We sell parts to pilots who race small quadcopters by live video, and we want our own bare frame kit for the five-inch class.
The buyer adds motors, propellers, circuit boards, camera, antenna and battery, about 0.43 kg in all.

1. Volume: 1,000 kits a year.
2. Motors stand 220 mm apart on the diagonal and swing 127 mm propellers, which must pass the camera's housing by at least 4 mm.
3. Motors are sizes 2204 to 2306, up to 29 mm across, with M3 holes on 16 x 16 or 16 x 19 mm. Each lifts up to 10 N.
4. Circuit boards are 36 mm square, stacked up to 25 mm high, with M3 holes on a 30.5 mm square or M2 holes on a 20 mm square. They are bare underneath, and the surface below must not short them.
5. The camera is 28 mm wide between its mounting faces and 26 mm tall, with M2 side threads and a 14 mm lens. It must be protected, and tilt from 20 to 45 degrees upward.
6. The battery is strapped underneath with a 20 mm strap. Nothing may stand out and dent it.
7. The video antenna screws to an SMA bulkhead socket (1/4-36 thread, 8 mm hexagon) at the tail. Its mounting must give in a crash.
8. The frame weighs no more than 125 g.
9. Without propellers it fits a case pocket of 220 x 220 x 70 mm.
10. Arms get broken. One must be changeable at the field with hex keys, with the others left in place.
11. Boards and camera must be reachable with no more than four screws out, and nothing but those screws coming off.
12. The closed camera housing takes a 100 N push from above, the side or the front. When open for access it takes 50 N.
13. Screws must not work loose under motor vibration, also after they have been taken out and put back.

**Design reasoning**

**What the loads ask**

In flight each arm is a cantilever with 10 N at its motor. On the ground the frame gets hands: 100 N on the closed camera housing, 50 N on the open one. In a crash it gets whatever it gets, and the brief accepts that arms break. I measure x across, y toward the tail and z up from the underside.

**Getting the arms out from under the boards**

A one-piece cross cut from sheet would be lightest, but one broken arm would scrap it. So I use four separate arms between plates.

With motors at x 77 and y 78.5 the diagonal is 219.9 mm. Propellers side by side are 154 - 127 = 27 mm apart. Arms aimed at the centre would run at about 45 degrees and meet under the boards, lifting the stack by their thickness. I turn them to 35.5 degrees, so their centre lines cross the middle 23.6 mm fore and aft. That leaves 42 mm clear between the roots for 36 mm boards and the battery strap.

The boards then stand directly on a 4 mm bottom plate. Two small 2 mm clamp plates, front and rear, hold the roots down; one large upper plate would close the bay.

Each root has two M3 bolts 16.3 mm apart. The roots of one end stop 0.2 mm short of the centre plane, so an arm slides out sideways once its own two bolts are gone. The arm has no handed features, so one part serves all corners, two of them turned over.

**Sheet material**

Carbon laminate is the strong choice, but it conducts, and bare boards sit just above the bottom plate. Glass-epoxy insulates, but is about 0.5 g/cm³ heavier than phenolic laminate. On roughly 37 cm³ of arms and bottom plate that is 18 g. I take phenolic laminate and give up crash strength for it.

In flight the arm's worst section is at its outer bolt hole: 10 N x 69 mm over (12 - 3.2) x 4²/6 = 23.5 mm³ gives 29 MPa. I allow 60. At 3 mm thickness it would be 52 MPa, with little left for a hard landing. So the arms are 12 x 4 mm.

The bottom plate has a 3 x 21 mm strap slot at each side, because boards on the M2 holes leave only 20 - 2 = 18 mm between their screws for a 20 mm strap. Through the slots the strap crosses beneath the plate. Pulled to 50 N, it puts 100 N on the 3.05 mm strip outside each slot. Taken as a beam resting on its ends, the strip sees 100 x 21 / 8 = 263 N mm over 3.05 x 4²/6 = 8.1 mm³, or 32 MPa against 60. Across the slots and M2 countersinks the plate keeps (38.5 - 6 - 9) x 4²/6 = 62.7 mm³ for two arms' 20 N x 68.5 mm, which gives 22 MPa.

All plates are routed. At 1,000 kits that needs no tooling, and outlines, holes and countersinks come from the same machine.

**A pod that opens on two screws**

The camera could sit over the boards. A camera 26 mm tall and some 25 mm deep needs a circle of about 36 mm to tilt in, so with boards and hood that comes to some 68 mm of height. It just fits the pocket, but the camera then blocks the boards. I put it ahead of them, pivoting at y -28, z 38.6, and the height drops to 59 mm.

A fixed top plate on spacers would be simple, but it comes off whole. Instead the pod is a triangle seen from the side. A hood runs from the nose up to a hinge; two rails run from there down to a second hinge at the tail; the base closes the figure. With two nose screws in, it is rigid. With them out, hood and deck fold back, the deck through 151 degrees and the hood through 118.

Both hinges hold by friction. A screw at 0.3 N m pulls about 0.3 / (0.2 x 0.003) = 500 N. At a friction of 0.15 and 2 mm radius, each sliding face resists with 0.15 N m. A 40 g hood and camera at 30 mm ask for 0.012, and at the tail hinge, 32 mm farther off, for 0.024 plus the light deck's share. Each hinge screw has head and thread in the body that swings, so opening the pod doesn't unwind it.

The hood is aluminium 6061, milled from billet in four set-ups and anodised. Bent sheet can't carry tapped knuckles, and a casting die is hard to justify for 1,000 a year. Its lens window is 18 x 28 mm, which lets a 14 mm lens tilt from 15 to 50 degrees. Side plates 28.3 mm apart hold the camera in curved slots.

A sideways push of 100 N at the crown acts 33 mm above the line of the lower pivots. The legs are 23.2 mm apart, so a pair may see about 140 N up on one side and down on the other. Legs and rails are only 5.1 mm wide, with 0.9 mm of wall round the screws in their eyes. They are milled from 7075.

Each leg stands in a groove 0.8 mm deep in its clamp plate, which stops it turning on its single bolt.

**Antenna, wires and bought parts**

The antenna mount is moulded in TPU. It stretches over a hexagon standoff at the tail hinge, and two tongues under the deck set its lean, so it bends and springs back. The video lead passes under the deck. Motor wires run along the arms into the open sides of the bay.

I buy the standoff, four press nuts and all screws. The screws have nylon locking patches, which grip again on refitting. Bolts and stack screws are countersunk from below, flush with the underside.

**Putting it together**

Arms go on the bottom plate, then the clamp plates with their nuts, then the outer bolts. Legs follow, with their bolts snug. The deck is built apart with rails, standoff and antenna mount, and lowered onto the rear legs. The hood slides down until two hollow seats rest on the front legs' eyes, which lines up the screw holes. Side plates go on last. The legs' bolts are tightened to 0.8 N m only after the pod has drawn the legs into line.

**Check against the brief**

1. Volume: met; one mould is needed, and the rest is routed, milled or bought.
2. Diagonal 219.9 mm, met. Propeller to side plate 4.8 mm, met.
3. Motors: slots take both patterns, and a 29 mm motor ends 50 mm short of the plates. Arm stress 29 MPa against 60, met.
4. Boards: both patterns are there. The lowest frame part above them is the rails, 31 mm over the plate, and the surface insulates: met. The camera's rear corner comes close to the front edge of a 25 mm stack; that clearance is to be tested.
5. Camera: 15 to 50 degrees, met. Above 45 a 26 mm camera must slide back in its pivot slot. Hood and side plates surround the camera, but the window's rim stands only 22 mm ahead of its pivot. A lens that reaches farther is exposed, so the reach of the intended cameras has to be checked before release.
6. Battery: flush underside, met. With boards on the M3 holes the 20 mm strap passes between their screws, met. With boards on the M2 holes it goes through the 21 mm slots and beneath the plate, met.
7. Antenna: the socket fits. How the mount behaves in a crash is to be tested.
8. Mass: I carry 110 g against 125, but no sum of the parts shows it yet. That is to be worked out from their volumes, and a kit is to be weighed.
9. Size: 197 x 190 x 59 mm, met.
10. Arm change: two bolts, met.
11. Access: two screws, met. With an antenna socket fitted the deck stops at about 90 degrees.
12. Pushes: to be tested, and the open one is missed on paper. Closed, I estimate about 200 MPa in the front legs and 195 where rail and rear leg overlap, against 300. Open, with the 50 N at the hood's hinge, the thin wall of the tail eyes comes to about 285 against 300; farther out on the hood it would be more, and soon past 300. The tail eyes of rails and rear legs need a thicker wall before release, to be worked out for 50 N at the hood's far edge; that costs some grams and room at the hinge, and larger eyes cut into the faces where the deck stops, so hinge and stop have to be worked out together. The deck plate's rear ends, which stop the swing against the rear legs, and its front edge, which stops the hood close to its hinge, are to be checked for the same push. With an antenna fitted its socket becomes the deck's stop, and I have no figure for that; the force on socket, mount and clamp plate must be calculated too.
13. Loosening: locking patches on every screw in the kit; to be tested in flight. The buyer's own motor, board and camera screws are not covered. For them the need stays open: the kit must add patched screws, or its instructions must call for fresh threadlocker at every fitting.

One weak spot remains. A 50 N knock on an arm's tip, 95 mm from the bolt, gives about 200 MPa, and phenolic breaks there; carbon would survive it. No board lies over the arms, so they alone could be carbon; what that adds in grams and cost is to be settled before release.

The rear legs have soles 7 mm long to spare the laminate, whose limit is about 136 MPa. An arm bolt at 0.8 N m pulls 1,330 N onto each sole. With the pod open, 50 N at the hood's far edge, 62 mm behind the bolts, adds 1,550 N mm. A 5 mm sole, with 15.5 mm² and 17.5 mm³, would press with 86 + 89 = 175 MPa at its edge. At 7 mm it has 24.9 mm² and 36.9 mm³, which gives 53 + 42 = 95. With 100 N on the closed pod I estimate about 80. That joint gets tested first.

The model doesn't have the thicker tail eyes yet.

design.py (build123d, millimetres) builds the pieces and their assembly, and ends with product, the parts list, where each made piece names the folder of its shop programs. Its other words: bodies: what moves as one, the first standing still; joins: how the copies of a body hold; joints: a tree, each at 0 in the pose drawn; after: joints that move first; holds_by: the pair that keeps a setting, or hand, or load; stops: copies that meet at the end of a range; order: each copy with the way it comes from, and how far; show: about six seconds of the product at work; comes_out: pulls right out; carries: the load of its use; yearly: how many are made in a year; spec: the ratings, loads, sizes and flows of such a product; drives: what moves each axis; tools: tool points with their payload.

FILE: design.py

import math

from build123d import *


# x runs across, y toward the tail, z up. The pod's pieces are drawn from the side: their X is y and their Y is z.

# Sheets and holes
BOTTOM_T = 4
ARM_T = 4
CLAMP_T = 2
SIDE_T = 2
DECK_T = 1.5
M3, M3_PITCH, M3_CLEAR = 3, 0.5, 3.2
M25, M25_PITCH, M25_CLEAR = 2.5, 0.45, 2.9
M2_CLEAR = 2.2
SINK_D, M2_SINK_D = 6.72, 4.5  # ISO 10642 M3 and M2: frame bolts and stack screws lie flush and can't dent the battery
MOUTH_D = M3_CLEAR  # a tapped mouth in a clamped face is no wider than the hole that faces it
LEAD_IN = 0.3
EDGE_BREAK = 0.2
CORNER_R, BLEND_R = 1.2, 2

# Arm, from its motor centre: X toward the tip
MOTOR = (77, 78.5)
ARM_ANGLE = 35.5
ARM_W = 12
NUT_REACH = 69
SHAFT_HOLE_D = 7
MOTOR_PITCH = (16, 19)  # motors 2204 to 2306: M3 on 16 x 16 or 16 x 19
LOBE_AT, LOBE_R = 6.7, 4.6
WAIST_R = 4.5
NECK_X, NECK_R = -14.5, 12
TIP_ROOT, TIP_BELLY, TIP_X, TIP_R = (9, 9.7), (19, 6.2), 27.5, 3
TIP_WINDOW = [(9, 0), (13.4, -3.9), (22, 0), (13.4, 3.9)]
ROOT_X, ROOT_Y, ROOT_R = 17.5, 21, 3
ROOT_TOE_X, ROOT_HEEL = 7, (0.2, 27)  # the two roots of an end lie side by side, just clear of each other

# Bottom plate, clamp plates and their nuts
BODY_W, BODY_L = 38.5, 77.5
EAR_PAST, EAR_R = 4.5, 4
STACK_PITCH = 30.5  # flight stack, M3 on 30.5 x 30.5
MINI_STACK_PITCH = 20  # small flight stack, M2 on 20 x 20
STRAP_SLOT_X, STRAP_SLOT = 14.7, (3, 21)  # outside the M2 screws, for a 20 mm battery strap
CLAMP_EAR_W = 8.5
CLAMP_X, CLAMP_Y = 16.5, 21.5
CLAMP_WAIST, CLAMP_TOE_X = (5, 26), 7.5
GROOVE_DEPTH = 0.8  # each foot and post stands in a groove that keeps it from turning on its bolt
NUT_D, NUT_H, NUT_EDGE_R = 6.4, 2, 0.3
NUT_SHANK_L, NUT_HOLE_D = 1.5, 4.2
NUT_SHANK_D = 4.3  # the knurl, 4.5 over its crests, is drawn plain at its mean diameter

# Feet, posts and rails
LINK_X, LINK_W = 11.6, 5.1  # the eyes stand proud of the hood, so the screws clamp through them and the camera slides in
SIDE_PLAY = 0.05  # at each face of a knuckle, lap or groove
LEAD_SWEEP = 130  # knuckles and laps have a lead-in over the arc that goes in first
EYE_R, EYE_GAP = 2.5, 0.2
POST_Y, POST_D, FOOT_D = 25, 7, 5  # the posts' longer soles spare the laminate when the open pod is pushed
FOOT_HEEL, FOOT_KNEE_Z = (-21.8, 15.5), 14.5
POST_KNEE_Z, POST_NECK_Z, POST_NECK_D = 16.5, (22, 23.5), 4.3
KNEE_R = 5
FOOT_HOLE_L, POST_HOLE_L = 11.5, 14.5  # the tapping drill runs out through the slopes
THREAD_L = 8  # in feet, posts and hood
RAIL_L, RAIL_SLOPE, RAIL_H, RAIL_BLEND_R = 32, 28.5, 3.6, 2.5
LAP_D = (LINK_W + SIDE_PLAY) / 2  # each rail laps the outer side of its post
POST_LEAD, RAIL_LEAD = 90, -30  # which way the lead-ins of their laps face

# Hood: its edge line is a straight brow, a crown arc, a nose arc and a straight chin
CAMERA_W = 28  # between the mounting faces of a full-size FPV camera
CROWN, CROWN_R, NOSE_R = (-28.7, 37.9), 19, 16
BROW_ANGLE, NOSE_ANGLE, CHIN_ANGLE = 63.5, 160, 233
BROW_L, CHIN_L = 22.7, 7.7
HOOD_WALL = 1.2
PANEL_W, PANEL_H = 21, 2
COVE_R, RUN_OUT_R, LIP_L = 1.5, 3, 1
KNUCKLE_W, KNUCKLE_BLEND_R = 18, 1.5
SHOULDER_LEAN = 25  # the top shoulders clear the rails until the panel lies on the deck's edge
SEAT_R, SEAT_ANGLE, SEAT_SWEEP = 2.6, 125, 130  # the nose shoulders cup the feet's eyes, so the shut hood rests with its holes in line
HEEL, HEEL_BLEND_R = [(0.5, -4), (-6, -3.3), (-10, -0.5)], 4.5  # a rib inside the chin for seats and pegs: along it from the pivot, and over the edge line
PEG_AT, PEG_D, PEG_L = (-4.9, -2), 2, 1.4  # a peg on each side of the heel carries the side plate when the nose screw is out
LENS_TILT, LENS_W, LENS_L = 32.5, 18, 28  # a 14 mm lens tilts from 15 to 50 degrees in it
RIM_H, RIM_BLEND_R, WINDOW_BEVEL = 1, 0.75, 0.4
VENT_AT, VENT_L, VENT_W = 7.5, 6.5, 3.5
TIE_X, HOOD_TIE_D = 7.3, 2

# Side plate
BOSS_R = 3.1
PEG_HOLE_D = 2.1  # blind, in the inner face
SIDE_EDGE = [(-24.8, 27.5, 5), (-26, 37, 6), (-2.5, 38.8, 3)]
CAMERA_PIVOT = (-28, 38.6)
CAMERA_SLOT_W, PIVOT_SLOT_L, PIVOT_SLOT_ANGLE = 2.4, 5.2, -15  # M2 camera screws
TILT_SLOTS = [(7.3, 28, 52), (6.3, 210, 60)]  # radius, start and sweep about the camera's pivot
SIDE_OPENINGS = [
    [(-18.8, 45), (-12.2, 48), (-1, 42.3), (-15.3, 40.6)],
    [(-23.2, 45.8), (-21.8, 53), (-14.6, 49.8)],
    [(-28, 48.4), (-31.3, 53.8), (-24.6, 53.2), (-24.8, 48.8)],
    [(-29.2, 40.6), (-34.8, 52.8), (-40.8, 48.6)],
    [(-34.2, 38.2), (-34.6, 40.9), (-44, 43.8), (-44.4, 35.4)],
    [(-35.4, 34.4), (-41.3, 31.6), (-36.9, 27.6)],
]
OPENING_R = 1

# Deck plate: Y along the rails from the hood's pivot
DECK_FRONT, DECK_REAR = 2.8, RAIL_L - EYE_R  # swung right back, the rear ends lie flat on the posts
DECK_SCREWS = (12.5, 26.5)
DECK_NOTCH_X, DECK_NOTCH_END = 5.5, (3.5, 7.5)
DECK_BAY_X, DECK_BAY = 9.3, [(8.7, 26.5), (0, 24)]
DECK_TIES, DECK_TIE_D = (6.5, 21.5), 2.5

# Antenna mount, from the tail pivot: X along the antenna
STANDOFF_AF = 5  # between the posts' eyes
MOUNT_LEAN = 33
MOUNT_W, MOUNT_L = 17, 17.5
MOUNT_DRAFT = 1
SLEEVE_R, SLEEVE_GRIP = 4.4, 0.3  # the bore is so much under the hexagon and stretches over it
TONGUE_L, TONGUE_T = 9, 1.8  # two tongues lie under the deck plate and butt on its edge, which sets the lean
SMA_D, SMA_AF, SMA_WALL = 6.5, 8, 3.2  # SMA bulkhead socket, 1/4-36
SMA_UP = 5  # the socket's ferrule and lead pass straight between standoff and deck plate
ARCH_R, ARCH_TOP = 7.5, 10
CHEEK_STEP_X, CHEEK_LOW, CHEEK_HIGH = 9, 1, (2.5, 3)
CORE_AT, CORE, CORE_DEPTH = (10.2, 4), (11, 6, 1), 3.2  # two pockets keep the back's walls even
TIE_SLOT_AT, TIE_SLOT = (7, 5.8), (3, 1.6, 0.6)  # length, width and corner radius

# Opening the pod
DECK_SWING, HOOD_SWING = 180 - RAIL_SLOPE, 118.5
POD_SCREW_L, TAIL_SCREW_L = 14, 12


def step(point, length, angle):
    """The point that lies length away from point, at that angle."""
    return (point[0] + length * math.cos(math.radians(angle)), point[1] + length * math.sin(math.radians(angle)))


def along(point, origin, angle):
    """How far point lies from origin in that direction."""
    return (point[0] - origin[0]) * math.cos(math.radians(angle)) + (point[1] - origin[1]) * math.sin(math.radians(angle))


def tangent_point(centre, radius, point, side):
    """Where a line from point touches the circle."""
    toward = math.degrees(math.atan2(point[1] - centre[1], point[0] - centre[0]))
    return step(centre, radius, toward + side * math.degrees(math.acos(radius / math.dist(centre, point))))


def on_brow(length, height):
    """A point along the hood's brow, at that height over its edge line."""
    return step(step(CROWN, CROWN_R + height, BROW_ANGLE), length, BROW_ANGLE - 90)


def on_chin(length, height):
    """A point along the hood's chin, at that height over its edge line."""
    return step(step(NOSE, NOSE_R + height, CHIN_ANGLE), length, CHIN_ANGLE + 90)


ARM_Z = BOTTOM_T
CLAMP_Z = ARM_Z + ARM_T
POD_Z = CLAMP_Z + CLAMP_T
SOLE_Z = POD_Z - GROOVE_DEPTH
NUT = step(MOTOR, -NUT_REACH, ARM_ANGLE)
POST = (LINK_X, POST_Y)
NOSE = step(CROWN, CROWN_R - NOSE_R, NOSE_ANGLE)
NOSE_PIVOT = on_chin(CHIN_L, PANEL_H - EYE_R)
HOOD_PIVOT = on_brow(BROW_L, EYE_R - HOOD_WALL)
TAIL_PIVOT = step(HOOD_PIVOT, RAIL_L, -RAIL_SLOPE)
SHOULDER = EYE_R + EYE_GAP
SHOULDER_ANGLE = BROW_ANGLE + 90 + SHOULDER_LEAN
SEAT_CHORD = SEAT_R * math.cos(math.radians(SEAT_SWEEP / 2))
HOOD_SHOULDERS = [(HOOD_PIVOT, SHOULDER_ANGLE, SHOULDER), (NOSE_PIVOT, SEAT_ANGLE, SEAT_CHORD)]  # which way and how far each lies from its pivot
KNUCKLE_LEADS = [(HOOD_PIVOT, -RAIL_SLOPE), (NOSE_PIVOT, SEAT_ANGLE - 180)]
PEG = on_chin(CHIN_L + PEG_AT[0], PEG_AT[1])
RUN_OUT = SHOULDER + LIP_L + RUN_OUT_R
RIM_L = LENS_L + PANEL_W - LENS_W
RAIL_X = LINK_X + LINK_W / 2
POD_X = RAIL_X + SIDE_T
SIDES = (1, -1)
QUARTERS = [(1, 1), (-1, 1), (-1, -1), (1, -1)]
BOLTS = [(sx * x, sy * y) for x, y in (NUT, POST) for sx, sy in QUARTERS]
STACK, MINI_STACK = ([(sx * pitch / 2, sy * pitch / 2) for sx, sy in QUARTERS] for pitch in (STACK_PITCH, MINI_STACK_PITCH))


def beside_arm(past_nut, across):
    """A point of the plan, measured along and across the rear left arm from its nut."""
    return step(step(NUT, past_nut, ARM_ANGLE), across, ARM_ANGLE + 90)


def arm_edge(across, x=None, y=None):
    """Where a line that runs beside that arm's centre line reaches x or y."""
    start, slope = beside_arm(0, across), math.tan(math.radians(ARM_ANGLE))
    return (x, start[1] + (x - start[0]) * slope) if y is None else (start[0] + (y - start[1]) / slope, y)


def on_arm(point):
    """A point of the plan in the arm's own coordinates."""
    return (along(point, MOTOR, ARM_ANGLE), along(point, MOTOR, ARM_ANGLE + 90))


def corner_near(sketch, point):
    return sketch.vertices().sort_by_distance((*point, 0))[0]


def rounded_polygon(corners):
    """A face through corners (x, y, radius)."""
    area = sum(a[0] * b[1] - b[0] * a[1] for a, b in zip(corners, corners[1:] + corners[:1]))
    with BuildSketch() as face:
        Polygon(*[c[:2] for c in corners[:: 1 if area > 0 else -1]], align=None)
        for x, y, radius in corners:
            if radius:
                fillet(corner_near(face, (x, y)), radius)
    return face.sketch


def both_sides(corners):
    """Corners of the +x half, followed by those of the other."""
    return corners + [(-x, y, radius) for x, y, radius in corners[::-1] if x]


def make_bottom_plate():
    ear = [
        (*arm_edge(-ARM_W / 2, x=BODY_W / 2), BLEND_R),
        (*beside_arm(EAR_PAST, -ARM_W / 2), EAR_R),
        (*beside_arm(EAR_PAST, ARM_W / 2), EAR_R),
        (*arm_edge(ARM_W / 2, y=BODY_L / 2), BLEND_R),
    ]
    outline = rounded_polygon(both_sides([(x, -y, radius) for x, y, radius in ear[::-1]] + ear))
    with BuildPart() as plate:
        extrude(outline, BOTTOM_T)
        with BuildSketch():
            with Locations(*[(side * STRAP_SLOT_X, 0) for side in SIDES]):
                RectangleRounded(*STRAP_SLOT, CORNER_R)
        extrude(amount=BOTTOM_T, mode=Mode.SUBTRACT)
        with Locations(*[Plane((x, y, 0), z_dir=(0, 0, -1)) for x, y in BOLTS + STACK]):
            CounterSinkHole(M3_CLEAR / 2, SINK_D / 2, counter_sink_angle=90)
        with Locations(*[Plane((x, y, 0), z_dir=(0, 0, -1)) for x, y in MINI_STACK]):
            CounterSinkHole(M2_CLEAR / 2, M2_SINK_D / 2, counter_sink_angle=90)
    return plate.part


def make_arm():
    half = ARM_W / 2
    root = [
        (*arm_edge(half, x=ROOT_HEEL[0]), CORNER_R),
        (*ROOT_HEEL, CORNER_R),
        (ROOT_TOE_X, ROOT_Y, ROOT_R),
        (ROOT_X, ROOT_Y, ROOT_R),
        (*arm_edge(-half, x=ROOT_X), BLEND_R),
    ]
    shank = rounded_polygon([(*on_arm((x, y)), radius) for x, y, radius in root] + [(0, -half, 0), (0, half, 0)])
    window = rounded_polygon([(x, y, CORNER_R) for x, y in TIP_WINDOW])
    flare = tangent_point((-LOBE_AT, LOBE_AT), LOBE_R, (NECK_X, half), -1)
    waist_y = LOBE_AT + math.sqrt((LOBE_R + WAIST_R) ** 2 - LOBE_AT**2)
    waist = Vector(LOBE_AT, LOBE_AT) + Vector(-LOBE_AT, waist_y - LOBE_AT).normalized() * LOBE_R
    with BuildPart() as arm:
        with BuildSketch() as outline:
            with BuildLine():
                ThreePointArc(TIP_ROOT, TIP_BELLY, (TIP_X, 0))
                Polyline(TIP_ROOT, waist, (-waist.X, waist.Y), flare, (NECK_X, half), (NECK_X, 0))
                mirror(about=Plane.XZ)
            make_face()
            add(shank)
            with GridLocations(2 * LOBE_AT, 2 * LOBE_AT, 2, 2):
                Circle(LOBE_R)
            with GridLocations(0, 2 * waist_y, 1, 2):
                Circle(WAIST_R, mode=Mode.SUBTRACT)
            fillet(corner_near(outline, (TIP_X, 0)), TIP_R)
            for side in SIDES:
                fillet(corner_near(outline, (NECK_X, side * half)), NECK_R)
                fillet(corner_near(outline, (LOBE_AT + LOBE_R, side * TIP_ROOT[1])), BLEND_R)
            add(window, mode=Mode.SUBTRACT)
            with PolarLocations(sum(MOTOR_PITCH) / 4, 4, start_angle=45):
                SlotCenterToCenter((MOTOR_PITCH[1] - MOTOR_PITCH[0]) / 2, M3_CLEAR, mode=Mode.SUBTRACT)
        extrude(amount=ARM_T)
        Hole(SHAFT_HOLE_D / 2)
        with Locations(on_arm(NUT), on_arm(POST)):
            Hole(M3_CLEAR / 2)
    return arm.part


def leg_grooves():
    """Open toward the bay, with their round corners beyond the soles."""
    start, end = CLAMP_Y - CORNER_R, POST_Y + POST_D / 2 + CORNER_R
    with BuildSketch(Plane.XY.offset(CLAMP_T)) as grooves:
        with Locations(*[(side * LINK_X, (start + end) / 2) for side in SIDES]):
            RectangleRounded(LINK_W + 2 * SIDE_PLAY, end - start, CORNER_R)
    return grooves.sketch


def make_clamp_plate():
    grooves = leg_grooves()
    half = CLAMP_EAR_W / 2
    outline = rounded_polygon(both_sides([
        (*CLAMP_WAIST, BLEND_R),
        (CLAMP_TOE_X, CLAMP_Y, ROOT_R),
        (CLAMP_X, CLAMP_Y, ROOT_R),
        (*arm_edge(-half, x=CLAMP_X), BLEND_R),
        (*beside_arm(half, -half), EAR_R),
        (*beside_arm(half, half), EAR_R),
        (*arm_edge(half, y=BODY_L / 2), BLEND_R),
    ]))
    with BuildPart() as plate:
        extrude(outline, CLAMP_T)
        extrude(grooves, -GROOVE_DEPTH, mode=Mode.SUBTRACT)
        with Locations(*[(side * NUT[0], NUT[1], CLAMP_T) for side in SIDES]):
            CounterSinkHole(NUT_HOLE_D / 2, NUT_HOLE_D / 2 + LEAD_IN, counter_sink_angle=90)
        with Locations(*[(side * LINK_X, POST_Y) for side in SIDES]):
            Hole(M3_CLEAR / 2)
    return plate.part


def eye_lead_in(pivot, z, side, angle):
    """What a lead-in takes off an eye's face at z, which looks to that side, over an arc about that direction."""
    start = step((0, 0), 1, angle - LEAD_SWEEP / 2)
    with BuildPart() as wedge:
        with BuildSketch(Plane((*pivot, z), x_dir=(*start, 0), z_dir=(side * start[1], -side * start[0], 0))):
            Polygon((EYE_R - 2 * LEAD_IN, LEAD_IN), (EYE_R + LEAD_IN, -2 * LEAD_IN), (EYE_R + LEAD_IN, LEAD_IN), align=None)
        revolve(axis=Axis((*pivot, 0), (0, 0, 1)), revolution_arc=LEAD_SWEEP)
    return wedge.part


def hood_line(height, brow, chin):
    """The hood's edge line, raised by height."""
    crown = [step(CROWN, CROWN_R + height, a) for a in (BROW_ANGLE, (BROW_ANGLE + NOSE_ANGLE) / 2, NOSE_ANGLE)]
    nose = [step(NOSE, NOSE_R + height, a) for a in (NOSE_ANGLE, (NOSE_ANGLE + CHIN_ANGLE) / 2, CHIN_ANGLE)]
    with BuildLine() as line:
        Line(on_brow(brow, height), crown[0])
        ThreePointArc(*crown)
        ThreePointArc(*nose)
        Line(nose[-1], on_chin(chin, height))
    return line.line


def hood_band(low, high, short=0):
    """A strip between two heights over the edge line; it ends in half rounds, so far short of the pivots."""
    brow, chin, middle, radius = BROW_L - short, CHIN_L - short, (low + high) / 2, (high - low) / 2
    lines = [hood_line(low, brow, chin), hood_line(high, brow, chin)]
    with BuildSketch() as band:
        with BuildLine():
            add(lines)
            ThreePointArc(on_brow(brow, low), on_brow(brow + radius, middle), on_brow(brow, high))
            ThreePointArc(on_chin(chin, low), on_chin(chin + radius, middle), on_chin(chin, high))
        make_face()
    return band.sketch


def hood_profile():
    """The section through the panel, the heel and both knuckles."""
    band = hood_band(-HOOD_WALL, PANEL_H)
    horn, back, root = (on_chin(CHIN_L + length, height) for length, height in HEEL)
    heel = rounded_polygon([(*NOSE_PIVOT, 0), (*tangent_point(NOSE_PIVOT, EYE_R, horn, -1), 0), (*horn, CORNER_R), (*back, BLEND_R), (*root, 0)])
    with BuildSketch() as profile:
        add(band)
        add(heel)
        with Locations(HOOD_PIVOT, NOSE_PIVOT):
            Circle(EYE_R)
        fillet(corner_near(profile, on_brow(BROW_L - EYE_R, PANEL_H)), KNUCKLE_BLEND_R)
        fillet(corner_near(profile, root), HEEL_BLEND_R)
    return profile.sketch


def lens_plane():
    """Square to the camera's line of sight, with X up along the window."""
    return Plane((*CROWN, 0), x_dir=(*step((0, 0), 1, 90 - LENS_TILT), 0), z_dir=(*step((0, 0), 1, 180 - LENS_TILT), 0))


def brow_plane():
    """On the panel's flat top at the vent, with X across the hood."""
    return Plane((*on_brow(BROW_L - VENT_AT, PANEL_H), 0), x_dir=(0, 0, 1), z_dir=(*step((0, 0), 1, BROW_ANGLE), 0))


def on_window(edge, width, height):
    """Whether the edge runs round the lens window at that width, and at that height over the edge line."""
    middle = edge @ 0.5
    x, y, _ = lens_plane().to_local_coords(middle)
    across = math.hypot(max(abs(x) - (LENS_L - LENS_W) / 2, 0), y)
    return abs(across - width / 2) < 0.01 and hood_line(height, BROW_L, CHIN_L).distance_to((middle.X, middle.Y, 0)) < 0.01


def make_hood():
    profile = hood_profile()
    rim_band = hood_band(0, PANEL_H + RIM_H, RUN_OUT)
    rebate = hood_band(0, 2 * RUN_OUT_R, RUN_OUT)
    lead_ins = [eye_lead_in(pivot, side * KNUCKLE_W / 2, side, angle) for pivot, angle in KNUCKLE_LEADS for side in SIDES]
    with BuildPart() as rim:
        with BuildSketch(lens_plane()):
            SlotOverall(RIM_L, PANEL_W)
        extrude(amount=2 * CROWN_R)
        extrude(rim_band, CAMERA_W / 2, both=True, mode=Mode.INTERSECT)
    with BuildPart() as reliefs:
        extrude(Pos(Z=PANEL_W / 2) * rebate, CAMERA_W / 2, dir=(0, 0, 1))
        fillet(reliefs.edges().group_by(Axis.Z)[0], COVE_R)
        with BuildSketch(Plane.XY.offset(KNUCKLE_W / 2)):  # room for the eyes of rail and foot
            for pivot, angle, distance in HOOD_SHOULDERS:
                with Locations(step(pivot, distance - SHOULDER, angle)):
                    Rectangle(2 * SHOULDER, 4 * SHOULDER, rotation=angle)
            with Locations(NOSE_PIVOT):
                Circle(SEAT_R)
        extrude(amount=CAMERA_W / 2)
        mirror(about=Plane.XY)
    with BuildPart() as hood:
        extrude(profile, CAMERA_W / 2, both=True)
        add(rim.part)
        fillet([edge for edge in hood.edges() if on_window(edge, PANEL_W, PANEL_H)], RIM_BLEND_R)
        add(reliefs.part, mode=Mode.SUBTRACT)
        add(lead_ins, mode=Mode.SUBTRACT)
        with BuildSketch(lens_plane().offset(CROWN_R / 3)):
            SlotOverall(LENS_L, LENS_W)
        extrude(amount=CROWN_R, mode=Mode.SUBTRACT)
        chamfer([edge for edge in hood.edges() if on_window(edge, LENS_W, PANEL_H + RIM_H)], WINDOW_BEVEL)
        with BuildSketch(brow_plane()):
            SlotOverall(VENT_L, VENT_W)
            with GridLocations(2 * TIE_X, 0, 2, 1):
                Circle(HOOD_TIE_D / 2)
        extrude(amount=-PANEL_H - HOOD_WALL, mode=Mode.SUBTRACT)
        with Locations(PEG):
            Cylinder(PEG_D / 2, CAMERA_W + 2 * PEG_L)
        tips = hood.edges().group_by(Axis.Z)
        chamfer(tips[0] + tips[-1], LEAD_IN)
        with Locations(HOOD_PIVOT, NOSE_PIVOT):
            Hole((M3 - M3_PITCH) / 2)
        with Locations(*[Plane((*pivot, side * KNUCKLE_W / 2), z_dir=(0, 0, side)) for pivot in (HOOD_PIVOT, NOSE_PIVOT) for side in SIDES]):
            CounterSinkHole(M3 / 2, MOUTH_D / 2, THREAD_L, counter_sink_angle=90)
    return hood.part


def make_left_side_plate():
    line = hood_line(0, BROW_L, CHIN_L)
    tail = tangent_point(HOOD_PIVOT, BOSS_R, SIDE_EDGE[-1][:2], 1)
    openings = [rounded_polygon([(x, y, OPENING_R) for x, y in corners]) for corners in SIDE_OPENINGS]
    with BuildPart() as plate:
        with BuildSketch() as outline:
            with BuildLine():
                add(line)
                Polyline(on_chin(CHIN_L, 0), on_chin(CHIN_L + BOSS_R / 2, 0), *[c[:2] for c in SIDE_EDGE], tail, on_brow(BROW_L, 0))
            make_face()
            for x, y, radius in SIDE_EDGE:
                fillet(corner_near(outline, (x, y)), radius)
            with Locations(HOOD_PIVOT, NOSE_PIVOT):
                Circle(BOSS_R)
            for corner in (on_brow(BROW_L - BOSS_R, 0), on_chin(CHIN_L - BOSS_R, 0), step(NOSE_PIVOT, BOSS_R, 0)):
                fillet(corner_near(outline, corner), CORNER_R)
            add(openings, mode=Mode.SUBTRACT)
            with Locations(CAMERA_PIVOT):
                SlotOverall(PIVOT_SLOT_L, CAMERA_SLOT_W, rotation=PIVOT_SLOT_ANGLE, mode=Mode.SUBTRACT)
            for radius, start, sweep in TILT_SLOTS:
                with BuildLine(mode=Mode.PRIVATE):
                    arc = CenterArc(CAMERA_PIVOT, radius, start, sweep)
                SlotArc(arc, CAMERA_SLOT_W, mode=Mode.SUBTRACT)
        extrude(amount=SIDE_T)
        with Locations(HOOD_PIVOT, NOSE_PIVOT):
            Hole(M3_CLEAR / 2)
        with Locations(Plane((*PEG, 0), z_dir=(0, 0, -1))):
            Hole(PEG_HOLE_D / 2, PEG_L)
    return plate.part


def make_right_side_plate():
    left = make_left_side_plate()
    with BuildPart() as plate:
        mirror(left, about=Plane.XY.offset(SIDE_T / 2))
    return plate.part


def link_blank(profile):
    """A foot, post or rail as its outline leaves it, with its edges broken."""
    with BuildPart() as blank:
        extrude(profile, LINK_W / 2, both=True)
        levels = blank.edges().group_by(Axis.Z)
        chamfer(levels[0] + levels[-1], EDGE_BREAK)
    return blank.part


def foot_profile():
    knee = (-POST_Y - FOOT_D / 2, FOOT_KNEE_Z)
    leg = rounded_polygon([
        (knee[0], SOLE_Z, 0),
        (FOOT_HEEL[0], SOLE_Z, 0),
        (*FOOT_HEEL, KNEE_R),
        (*tangent_point(NOSE_PIVOT, EYE_R, FOOT_HEEL, 1), 0),
        (*tangent_point(NOSE_PIVOT, EYE_R, knee, -1), 0),
        (*knee, KNEE_R),
    ])
    with BuildSketch() as profile:
        add(leg)
        with Locations(NOSE_PIVOT):
            Circle(EYE_R)
    return profile.sketch


def make_foot():
    blank = link_blank(foot_profile())
    with BuildPart() as foot:
        add(blank)
        with Locations(NOSE_PIVOT):
            Hole(M3_CLEAR / 2)
        with Locations(Plane((-POST_Y, SOLE_Z, 0), z_dir=(0, -1, 0))):
            Hole((M3 - M3_PITCH) / 2, FOOT_HOLE_L)
            CounterSinkHole(M3 / 2, MOUTH_D / 2, THREAD_L, counter_sink_angle=90)
    return foot.part


def post_profile():
    front, rear = POST_Y - POST_D / 2, POST_Y + POST_D / 2
    nape, top = TAIL_PIVOT[0] + EYE_R, TAIL_PIVOT[1]
    throat = nape - POST_NECK_D
    leg = rounded_polygon([
        (front, SOLE_Z, 0),
        (rear, SOLE_Z, 0),
        (rear, POST_KNEE_Z, KNEE_R),
        (nape, POST_NECK_Z[1], KNEE_R),
        (nape, top, 0),
        (throat, top, 0),
        (throat, POST_NECK_Z[0], KNEE_R),
        (front, POST_KNEE_Z, KNEE_R),
    ])
    with BuildSketch() as profile:
        add(leg)
        with Locations(TAIL_PIVOT):
            Circle(EYE_R)
        fillet(corner_near(profile, (throat, top - EYE_R)), KNEE_R)
    return profile.sketch


def make_left_post():
    blank = link_blank(post_profile())
    lead_in = eye_lead_in(TAIL_PIVOT, LINK_W / 2 - LAP_D, 1, POST_LEAD)
    with BuildPart() as post:
        add(blank)
        with BuildSketch(Plane.XY.offset(LINK_W / 2)):
            with Locations(TAIL_PIVOT):
                Rectangle(4 * SHOULDER, 2 * SHOULDER)
        extrude(amount=-LAP_D, mode=Mode.SUBTRACT)
        add(lead_in, mode=Mode.SUBTRACT)
        with Locations(TAIL_PIVOT):
            Hole(M3_CLEAR / 2)
        with Locations(Plane((POST_Y, SOLE_Z, 0), z_dir=(0, -1, 0))):
            Hole((M3 - M3_PITCH) / 2, POST_HOLE_L)
            CounterSinkHole(M3 / 2, MOUTH_D / 2, THREAD_L, counter_sink_angle=90)
    return post.part


def make_right_post():
    left = make_left_post()
    with BuildPart() as post:
        mirror(left, about=Plane.XY)
    return post.part


def rail_profile():
    with BuildSketch() as profile:
        with Locations((0, EYE_R)):
            Rectangle(RAIL_L, RAIL_H, align=(Align.MIN, Align.MAX))
        with Locations((0, 0), (RAIL_L, 0)):
            Circle(EYE_R)
        for x in (EYE_R, RAIL_L - EYE_R):
            fillet(corner_near(profile, (x, EYE_R - RAIL_H)), RAIL_BLEND_R)
    return profile.sketch


def make_left_rail():
    blank = link_blank(rail_profile())
    lead_in = eye_lead_in((RAIL_L, 0), LAP_D - LINK_W / 2, -1, RAIL_LEAD)
    with BuildPart() as rail:
        add(blank)
        with BuildSketch(Plane.XY.offset(-LINK_W / 2)):
            with Locations((RAIL_L, 0)):
                Rectangle(2 * SHOULDER, 4 * SHOULDER)
        extrude(amount=LAP_D, mode=Mode.SUBTRACT)
        add(lead_in, mode=Mode.SUBTRACT)
        with Locations((0, 0), (RAIL_L, 0)):
            Hole(M3_CLEAR / 2)
        with Locations(*[Plane((x, EYE_R, 0), z_dir=(0, 1, 0)) for x in DECK_SCREWS]):
            CounterSinkHole(M25 / 2, M25 / 2 + LEAD_IN, counter_sink_angle=90)
    return rail.part


def make_right_rail():
    left = make_left_rail()
    with BuildPart() as rail:
        mirror(left, about=Plane.XY)
    return rail.part


def deck_outline():
    corners = [DECK_NOTCH_END, (DECK_NOTCH_X, DECK_FRONT), (RAIL_X, DECK_FRONT), (RAIL_X, DECK_REAR), (DECK_BAY_X, DECK_REAR), *DECK_BAY]
    return rounded_polygon(both_sides([(x, y, CORNER_R) for x, y in corners]))


def make_deck_plate():
    outline = deck_outline()
    with BuildPart() as plate:
        extrude(outline, DECK_T)
        with Locations(*[(side * LINK_X, y) for y in DECK_SCREWS for side in SIDES]):
            Hole(M25_CLEAR / 2)
        with Locations(*[(side * TIE_X, y) for y in DECK_TIES for side in SIDES]):
            Hole(DECK_TIE_D / 2)
    return plate.part


def by_deck(ahead, height):
    """A point of the antenna mount, so far ahead of the tail pivot along the rails and so high over their line."""
    angle = 180 - RAIL_SLOPE - MOUNT_LEAN
    return step(step((0, 0), ahead, angle), height, angle - 90)


def hexagon_bore(length):
    """Through the mount, with a lead-in on the side where the standoff enters; it ends that far from the middle."""
    with BuildPart() as bore:
        with BuildSketch(Plane.XY.offset(-MOUNT_W / 2)):
            RegularPolygon((STANDOFF_AF - SLEEVE_GRIP) / 2, 6, major_radius=False)
        extrude(amount=MOUNT_W - 2 * LEAD_IN)
        extrude(bore.faces().sort_by(Axis.Z)[-1], 2 * LEAD_IN, taper=-30)
        extrude(bore.faces().sort_by(Axis.Z)[-1], length - MOUNT_W / 2)
    return bore.part


def make_antenna_mount():
    bore = hexagon_bore(MOUNT_W)
    wall_x, lean = MOUNT_L - SMA_WALL, math.tan(math.radians(MOUNT_DRAFT))
    wall = Plane((wall_x, SMA_UP, 0), x_dir=(0, 1, 0), z_dir=(1, 0, 0))
    deck = Plane((*by_deck(RAIL_L, EYE_R), 0), x_dir=(0, 0, 1), z_dir=(*by_deck(0, 1), 0)) * deck_outline()
    tip = by_deck(TONGUE_L, EYE_R - TONGUE_T)
    tongue = rounded_polygon([
        (0, 0, 0),
        (*by_deck(0, EYE_R + DECK_T), 0),
        (*by_deck(TONGUE_L, EYE_R + DECK_T), 0),
        (*tip, CORNER_R),
        (*tangent_point((0, 0), SLEEVE_R, tip, 1), 0),
    ])
    cheek = rounded_polygon([
        (0, -SLEEVE_R, 0),
        (MOUNT_L, -SLEEVE_R, CORNER_R),
        (MOUNT_L, CHEEK_HIGH[1], 0),
        (wall_x, CHEEK_HIGH[1], 0),
        (CHEEK_STEP_X, CHEEK_HIGH[0], CORNER_R),
        (CHEEK_STEP_X, CHEEK_LOW, 0),
        (0, CHEEK_LOW, 0),
    ])
    corner = SMA_AF / math.sqrt(3)
    cradle = rounded_polygon(both_sides([(corner / 2, SMA_UP - SMA_AF / 2, 0), (corner, SMA_UP, 0), (corner + lean * (ARCH_TOP - SMA_UP), ARCH_TOP, 0)]))
    with BuildPart() as mount:
        with BuildSketch():
            add([cheek, tongue])
            Circle(SLEEVE_R)
        extrude(amount=MOUNT_W / 2, both=True)
        extrude(deck, 2 * DECK_T, mode=Mode.SUBTRACT)
        with BuildSketch(Plane((wall_x, 0, 0), x_dir=(0, 0, 1), z_dir=(-1, 0, 0))):  # three flats keep the socket's hexagon from turning
            add(cradle)
        extrude(amount=wall_x + SLEEVE_R, mode=Mode.SUBTRACT)
        with BuildSketch(wall):
            with Locations((ARCH_TOP - SMA_UP - ARCH_R, 0)):
                Circle(ARCH_R)
            split(bisect_by=Plane.YZ.offset(-SMA_UP))
        extrude(amount=SMA_WALL)
        with BuildSketch(wall):
            Circle(SMA_D / 2)
        extrude(amount=SMA_WALL, mode=Mode.SUBTRACT)
        with BuildSketch(Plane.XZ.offset(SLEEVE_R)):
            with Locations(*[(CORE_AT[0], side * CORE_AT[1]) for side in SIDES]):
                RectangleRounded(*CORE)
        extrude(amount=-CORE_DEPTH, taper=MOUNT_DRAFT, mode=Mode.SUBTRACT)
        with BuildSketch(Plane.XZ):  # ties for the receiver's aerials
            with Locations(*[(TIE_SLOT_AT[0], side * TIE_SLOT_AT[1]) for side in SIDES]):
                RectangleRounded(*TIE_SLOT)
        extrude(amount=SLEEVE_R, both=True, taper=-MOUNT_DRAFT, mode=Mode.SUBTRACT)
        with BuildSketch(Plane.XZ):
            Rectangle(2 * MOUNT_L, MOUNT_W)
        extrude(amount=ARCH_TOP + 1, both=True, taper=MOUNT_DRAFT, mode=Mode.INTERSECT)
        add(bore, mode=Mode.SUBTRACT)
    return mount.part


def make_standoff():
    with BuildPart() as standoff:
        with BuildSketch():
            RegularPolygon(STANDOFF_AF / 2, 6, major_radius=False)
        extrude(amount=KNUCKLE_W / 2, both=True)
        chamfer(standoff.edges().filter_by(Plane.XY), LEAD_IN)
        Hole(M3 / 2)
    return standoff.part


def make_press_nut():
    with BuildPart() as nut:
        Cylinder(NUT_D / 2, NUT_H, align=(Align.CENTER, Align.CENTER, Align.MIN))
        fillet(nut.edges().group_by(Axis.Z)[-1], NUT_EDGE_R)
        Cylinder(NUT_SHANK_D / 2, NUT_SHANK_L, align=(Align.CENTER, Align.CENTER, Align.MAX))
        with Locations((0, 0, NUT_H)):
            CounterSinkHole(M3 / 2, M3 / 2 + LEAD_IN, counter_sink_angle=90)
    return nut.part


def button_screw(d, length, head_d, head_h, key):
    """ISO 7380."""
    rim, crest = (head_d / 2, 0.15 * head_h), (0.2 * head_d + 0.05, head_h)
    with BuildPart() as screw:
        with BuildSketch(Plane.XZ):
            with BuildLine():
                Polyline(crest, (0, head_h), (0, -length), (0.38 * d, -length), (d / 2, 0.12 * d - length), (d / 2, 0), (head_d / 2, 0), rim)
                RadiusArc(rim, crest, -0.55 * head_d)
            make_face()
        revolve(axis=Axis.Z)
        with BuildSketch(Plane.XY.offset(head_h)):
            RegularPolygon(key / 2, 6, major_radius=False)
        extrude(amount=-0.65 * head_h, mode=Mode.SUBTRACT)
    return screw.part


def countersunk_screw(length, key=2):
    """ISO 10642 M3."""
    head_h = (SINK_D - M3) / 2
    with BuildPart() as screw:
        with BuildSketch(Plane.XZ):
            Polygon((0, 0), (0, -length), (M3 / 2 - LEAD_IN, -length), (M3 / 2, LEAD_IN - length), (M3 / 2, -head_h), (SINK_D / 2, 0), align=None)
        revolve(axis=Axis.Z)
        with BuildSketch():
            RegularPolygon(key / 2, 6, major_radius=False)
        extrude(amount=-0.65 * head_h, mode=Mode.SUBTRACT)
    return screw.part


def make_outer_bolt():
    return countersunk_screw(12)


def make_inner_bolt():
    return countersunk_screw(16)


def make_pod_screw():
    return button_screw(M3, POD_SCREW_L, 5.7, 1.65, 2)


def make_tail_screw():
    return button_screw(M3, TAIL_SCREW_L, 5.7, 1.65, 2)


def make_deck_screw():
    return button_screw(M25, 5, 4.7, 1.4, 1.5)


def side_view(x, at=(0, 0), angle=0):
    """The place of a piece that is drawn from the side."""
    return Plane.YZ.location * Location((*at, x), (0, 0, angle))


def from_side(side, x, pivot):
    """The place of a screw that goes in from that side."""
    return Location((side * x, *pivot), (0, side * 90, 0))


def arm_place(sx, sy):
    """Two of the four arms lie turned over."""
    over = sx * sy < 0
    heading = sy * (ARM_ANGLE if sx > 0 else 180 - ARM_ANGLE)
    return Location((sx * MOTOR[0], sy * MOTOR[1], ARM_Z + over * ARM_T), (0, 0, heading)) * Rotation(180 * over, 0, 0)


if __name__ == "__main__":
    arm, clamp_plate, foot = make_arm(), make_clamp_plate(), make_foot()
    nut, outer_bolt, inner_bolt = make_press_nut(), make_outer_bolt(), make_inner_bolt()
    pod_screw, tail_screw, deck_screw = make_pod_screw(), make_tail_screw(), make_deck_screw()
    deck = Location((0, *HOOD_PIVOT), (-RAIL_SLOPE, 0, 0)) * Location((0, 0, EYE_R))
    assembly = Compound(children=[
        Location((0, 0, 0)) * make_bottom_plate(),  # Bottom plate-1
        *[arm_place(sx, sy) * arm for sx, sy in QUARTERS],  # Arm
        *[Location((0, 0, CLAMP_Z), (0, 0, turn)) * clamp_plate for turn in (0, 180)],  # Clamp plate
        *[Location((x, y, POD_Z)) * nut for x, y in BOLTS[:4]],  # Press nut
        *[Location((x, y, 0), (180, 0, 0)) * outer_bolt for x, y in BOLTS[:4]],  # Outer bolt
        *[Location((x, y, 0), (180, 0, 0)) * inner_bolt for x, y in BOLTS[4:]],  # Inner bolt
        *[side_view(side * LINK_X) * foot for side in SIDES],  # Foot
        side_view(LINK_X) * make_left_post(),  # Left post-1
        side_view(-LINK_X) * make_right_post(),  # Right post-1
        side_view(LINK_X, HOOD_PIVOT, -RAIL_SLOPE) * make_left_rail(),  # Left rail-1
        side_view(-LINK_X, HOOD_PIVOT, -RAIL_SLOPE) * make_right_rail(),  # Right rail-1
        deck * make_deck_plate(),  # Deck plate-1
        *[deck * Location((side * LINK_X, y, DECK_T)) * deck_screw for y in DECK_SCREWS for side in SIDES],  # Deck screw
        side_view(0, TAIL_PIVOT, MOUNT_LEAN) * make_standoff(),  # Standoff-1
        side_view(0, TAIL_PIVOT, MOUNT_LEAN) * make_antenna_mount(),  # Antenna mount-1
        *[from_side(side, RAIL_X, TAIL_PIVOT) * tail_screw for side in SIDES],  # Tail screw
        side_view(0) * make_hood(),  # Hood-1
        side_view(RAIL_X) * make_left_side_plate(),  # Left side plate-1
        side_view(-POD_X) * make_right_side_plate(),  # Right side plate-1
        *[from_side(side, POD_X, pivot) * pod_screw for pivot in (HOOD_PIVOT, NOSE_PIVOT) for side in SIDES],  # Pod screw
    ])


def copies(name, *numbers):
    return [f"{name}-{n}" for n in numbers]


def thread(d, pitch, start, end):
    return {"male": False, "d": d, "pitch": pitch, "from": list(start), "to": list(end)}


CARBON = {"material": "phenolic laminate", "finish": "#3a3a3c plastic"}
ANODISED = {"material": "aluminium 6061-T6", "finish": "#d0262f anodised aluminium"}
HIGH_STRENGTH = {**ANODISED, "material": "aluminium 7075-T6"}  # the slim links take every knock on the pod
BLACK = "blackened steel"
PATCH = "with nylon locking patch"  # DIN 267-28: the frame shakes, and a patch locks again when its screw is put back
UP, DOWN, LEFT, RIGHT = [0, 0, 1], [0, 0, -1], [1, 0, 0], [-1, 0, 0]
OFF_DECK = [0, *step((0, 0), 1, 90 - RAIL_SLOPE)]
UNSCREWED = 360 * (POD_SCREW_L - SIDE_T + 1) / M3_PITCH  # the tip has left the foot
FREED = {"left nose screw": UNSCREWED, "right nose screw": UNSCREWED}
MOTOR_THRUST = 10  # newtons: a 2205 motor with a five-inch propeller on four cells
POD_PUSH, LID_PUSH = 100, 50  # newtons: a hand on the shut pod, and on the open one at its stops

# The kit is sold without motors, boards, camera or battery, so it has no drives, supply rails or cables.
product = {
    "name": "FPV racing quadcopter frame, 220 mm",
    "yearly": 1000,
    "pieces": {
        "Bottom plate": {"folder": "bottom_plate", **CARBON},
        "Arm": {"folder": "arm", **CARBON},
        "Clamp plate": {"folder": "clamp_plate", **CARBON},
        "Left side plate": {"folder": "left_side_plate", **CARBON},
        "Right side plate": {"folder": "right_side_plate", **CARBON},
        "Deck plate": {"folder": "deck_plate", **CARBON},
        "Hood": {"folder": "hood", **ANODISED},
        "Foot": {"folder": "foot", **HIGH_STRENGTH},
        "Left post": {"folder": "left_post", **HIGH_STRENGTH},
        "Right post": {"folder": "right_post", **HIGH_STRENGTH},
        "Left rail": {"folder": "left_rail", **HIGH_STRENGTH},
        "Right rail": {"folder": "right_rail", **HIGH_STRENGTH},
        "Antenna mount": {"folder": "antenna_mount", "material": "TPU", "finish": "#f5453f plastic"},  # 95 Shore A
        "Standoff": {"bought": "aluminium hexagon standoff M3 x 18, female-female, 5 across flats", **ANODISED, "threads": [thread(M3, M3_PITCH, (0, 0, KNUCKLE_W / 2), (0, 0, -KNUCKLE_W / 2))]},
        "Press nut": {"bought": "knurled press nut M3 for laminate, 6.4 x 2", "material": "stainless steel 303", "finish": "stainless steel", "threads": [thread(M3, M3_PITCH, (0, 0, -NUT_SHANK_L), (0, 0, NUT_H))]},
        "Outer bolt": {"bought": f"ISO10642 M3x12 {PATCH}", "finish": BLACK},
        "Inner bolt": {"bought": f"ISO10642 M3x16 {PATCH}", "finish": BLACK},
        "Pod screw": {"bought": f"ISO7380 M3x{POD_SCREW_L} {PATCH}", "finish": BLACK},
        "Tail screw": {"bought": f"ISO7380 M3x{TAIL_SCREW_L} {PATCH}", "finish": BLACK},
        "Deck screw": {"bought": f"ISO7380 M2.5x5 {PATCH}", "finish": BLACK},
    },
    "bodies": {
        "frame": ["Bottom plate-1"],
        "deck": ["Left rail-1", "Right rail-1", "Deck plate-1", *copies("Deck screw", 1, 2, 3, 4), "Standoff-1", "Antenna mount-1", *copies("Tail screw", 1, 2)],
        "hood": ["Hood-1", "Left side plate-1", "Right side plate-1", *copies("Pod screw", 1, 2)],
        "left nose screw": ["Pod screw-3"],
        "right nose screw": ["Pod screw-4"],
    },
    "joins": [
        *[[name, "Clamp plate-1", "press"] for name in copies("Press nut", 1, 2)],
        *[[name, "Clamp plate-2", "press"] for name in copies("Press nut", 3, 4)],
        ["Standoff-1", "Antenna mount-1", "press"],
    ],
    # The nose screws lock the pod. With them out, the hood lifts for the camera and the deck for the stack
    # Both are friction hinges, set once to 0.3 N m at their screws. Each screw has head and thread in the body that swings, so it can't wind out
    # The deck's range is that of the bare kit: a fitted antenna socket meets the clamp plate at about 90 degrees
    "joints": [
        {"name": "deck", "type": "hinge", "on": "frame", "moves": "deck", "at": [0, *TAIL_PIVOT], "axis": RIGHT, "range": [0, DECK_SWING], "after": FREED, "holds_by": ["Left rail-1", "Left post-1"]},
        {"name": "hood", "type": "hinge", "on": "deck", "moves": "hood", "at": [0, *HOOD_PIVOT], "axis": RIGHT, "range": [0, HOOD_SWING], "after": FREED, "holds_by": ["Left side plate-1", "Left rail-1"]},
        *[
            {"name": name, "type": "screw", "on": "hood", "moves": name, "at": [way[0] * POD_X, *NOSE_PIVOT], "axis": way, "pitch": M3_PITCH, "range": [0, UNSCREWED], "comes_out": True}
            for name, way in zip(FREED, (LEFT, RIGHT))
        ],
    ],
    "stops": [
        {"joint": "deck", "at": 0, "between": ["Hood-1", "Foot-1"]},
        {"joint": "deck", "at": DECK_SWING, "between": ["Deck plate-1", "Left post-1"]},
        {"joint": "hood", "at": 0, "between": ["Hood-1", "Foot-1"]},
        {"joint": "hood", "at": HOOD_SWING, "between": ["Hood-1", "Deck plate-1"]},
    ],
    # Deck screws and inner bolts go in snug, and are tightened once the pod's screws have drawn rails and legs up.
    # Arm bolts take 0.8 N m, nose screws 0.6 and deck screws 0.4.
    "order": [
        {"put": ["Bottom plate-1"]},
        {"put": copies("Arm", 1, 3), "from": UP, "travel": 20},
        {"put": copies("Arm", 2, 4), "from": UP, "travel": 20},
        {"group": "rear clamp", "steps": [{"put": ["Clamp plate-1"]}, {"put": copies("Press nut", 1, 2), "from": UP, "travel": 10}]},
        {"group": "front clamp", "steps": [{"put": ["Clamp plate-2"]}, {"put": copies("Press nut", 3, 4), "from": UP, "travel": 10}]},
        {"put": ["@rear clamp"], "from": UP, "travel": 20},
        {"put": ["@front clamp"], "from": UP, "travel": 20},
        {"put": copies("Outer bolt", 1, 2, 3, 4), "from": DOWN, "travel": 20},
        {"put": ["Left post-1", "Right post-1", *copies("Foot", 1, 2)], "from": UP, "travel": 20},
        {"put": copies("Inner bolt", 1, 2, 3, 4), "from": DOWN, "travel": 20},
        {"group": "antenna", "steps": [{"put": ["Antenna mount-1"]}, {"put": ["Standoff-1"], "from": LEFT, "travel": 25}]},
        {"group": "deck", "steps": [
            {"put": ["Left rail-1", "Right rail-1"]},
            {"put": ["Deck plate-1"], "from": OFF_DECK, "travel": 15},
            {"put": copies("Deck screw", 1, 2, 3, 4), "from": OFF_DECK, "travel": 15},
            {"put": ["@antenna"], "from": [0, *step((0, 0), 1, -RAIL_SLOPE)], "travel": 20},
        ]},
        {"put": ["@deck"], "from": UP, "travel": 30},
        {"put": ["Tail screw-1"], "from": LEFT, "travel": 20},
        {"put": ["Tail screw-2"], "from": RIGHT, "travel": 20},
        {"put": ["Hood-1"], "from": [0, *step((0, 0), 1, SEAT_ANGLE)], "travel": 40},
        {"put": ["Left side plate-1"], "from": LEFT, "travel": 20},
        {"put": copies("Pod screw", 1, 3), "from": LEFT, "travel": 20},
        {"put": ["Right side plate-1"], "from": RIGHT, "travel": 20},
        {"put": copies("Pod screw", 2, 4), "from": RIGHT, "travel": 20},
    ],
    "show": [
        {"move": FREED, "seconds": 1},
        {"move": {"hood": 70}, "seconds": 1.2},
        {"move": {"deck": 90, "hood": 10}, "seconds": 1.4},
        {"move": {"deck": 0, "hood": 0}, "seconds": 1.6},
        {"move": dict.fromkeys(FREED, 0), "seconds": 1},
    ],
    "drives": [],
    "tools": [{"on": "Bottom plate-1", "at": [0, 0, BOTTOM_T], "payload_kg": 0.43}],  # motors, boards, camera and pack, estimated and taken as one load
    "carries": [{"on": ["Bottom plate-1"], "newtons": 4 * MOTOR_THRUST}],
    "spec": {
        "grams": 110,
        "mates": [["Bottom plate-1", f"holes {STACK_PITCH}"], ["Bottom plate-1", f"holes {MINI_STACK_PITCH}"]],
        "loads": [
            *[{"on": f"Arm-{n}", "newtons": MOTOR_THRUST, "way": UP, "at": [sx * MOTOR[0], sy * MOTOR[1], CLAMP_Z]} for n, (sx, sy) in enumerate(QUARTERS, 1)],
            *[{"on": "Hood-1", "newtons": POD_PUSH, "way": way, "at": [0, *on_brow(0, PANEL_H)]} for way in (DOWN, LEFT, [0, 1, 0])],
            *[{"joint": joint, "newtons": LID_PUSH} for joint in ("deck", "hood")],
        ],
    },
}
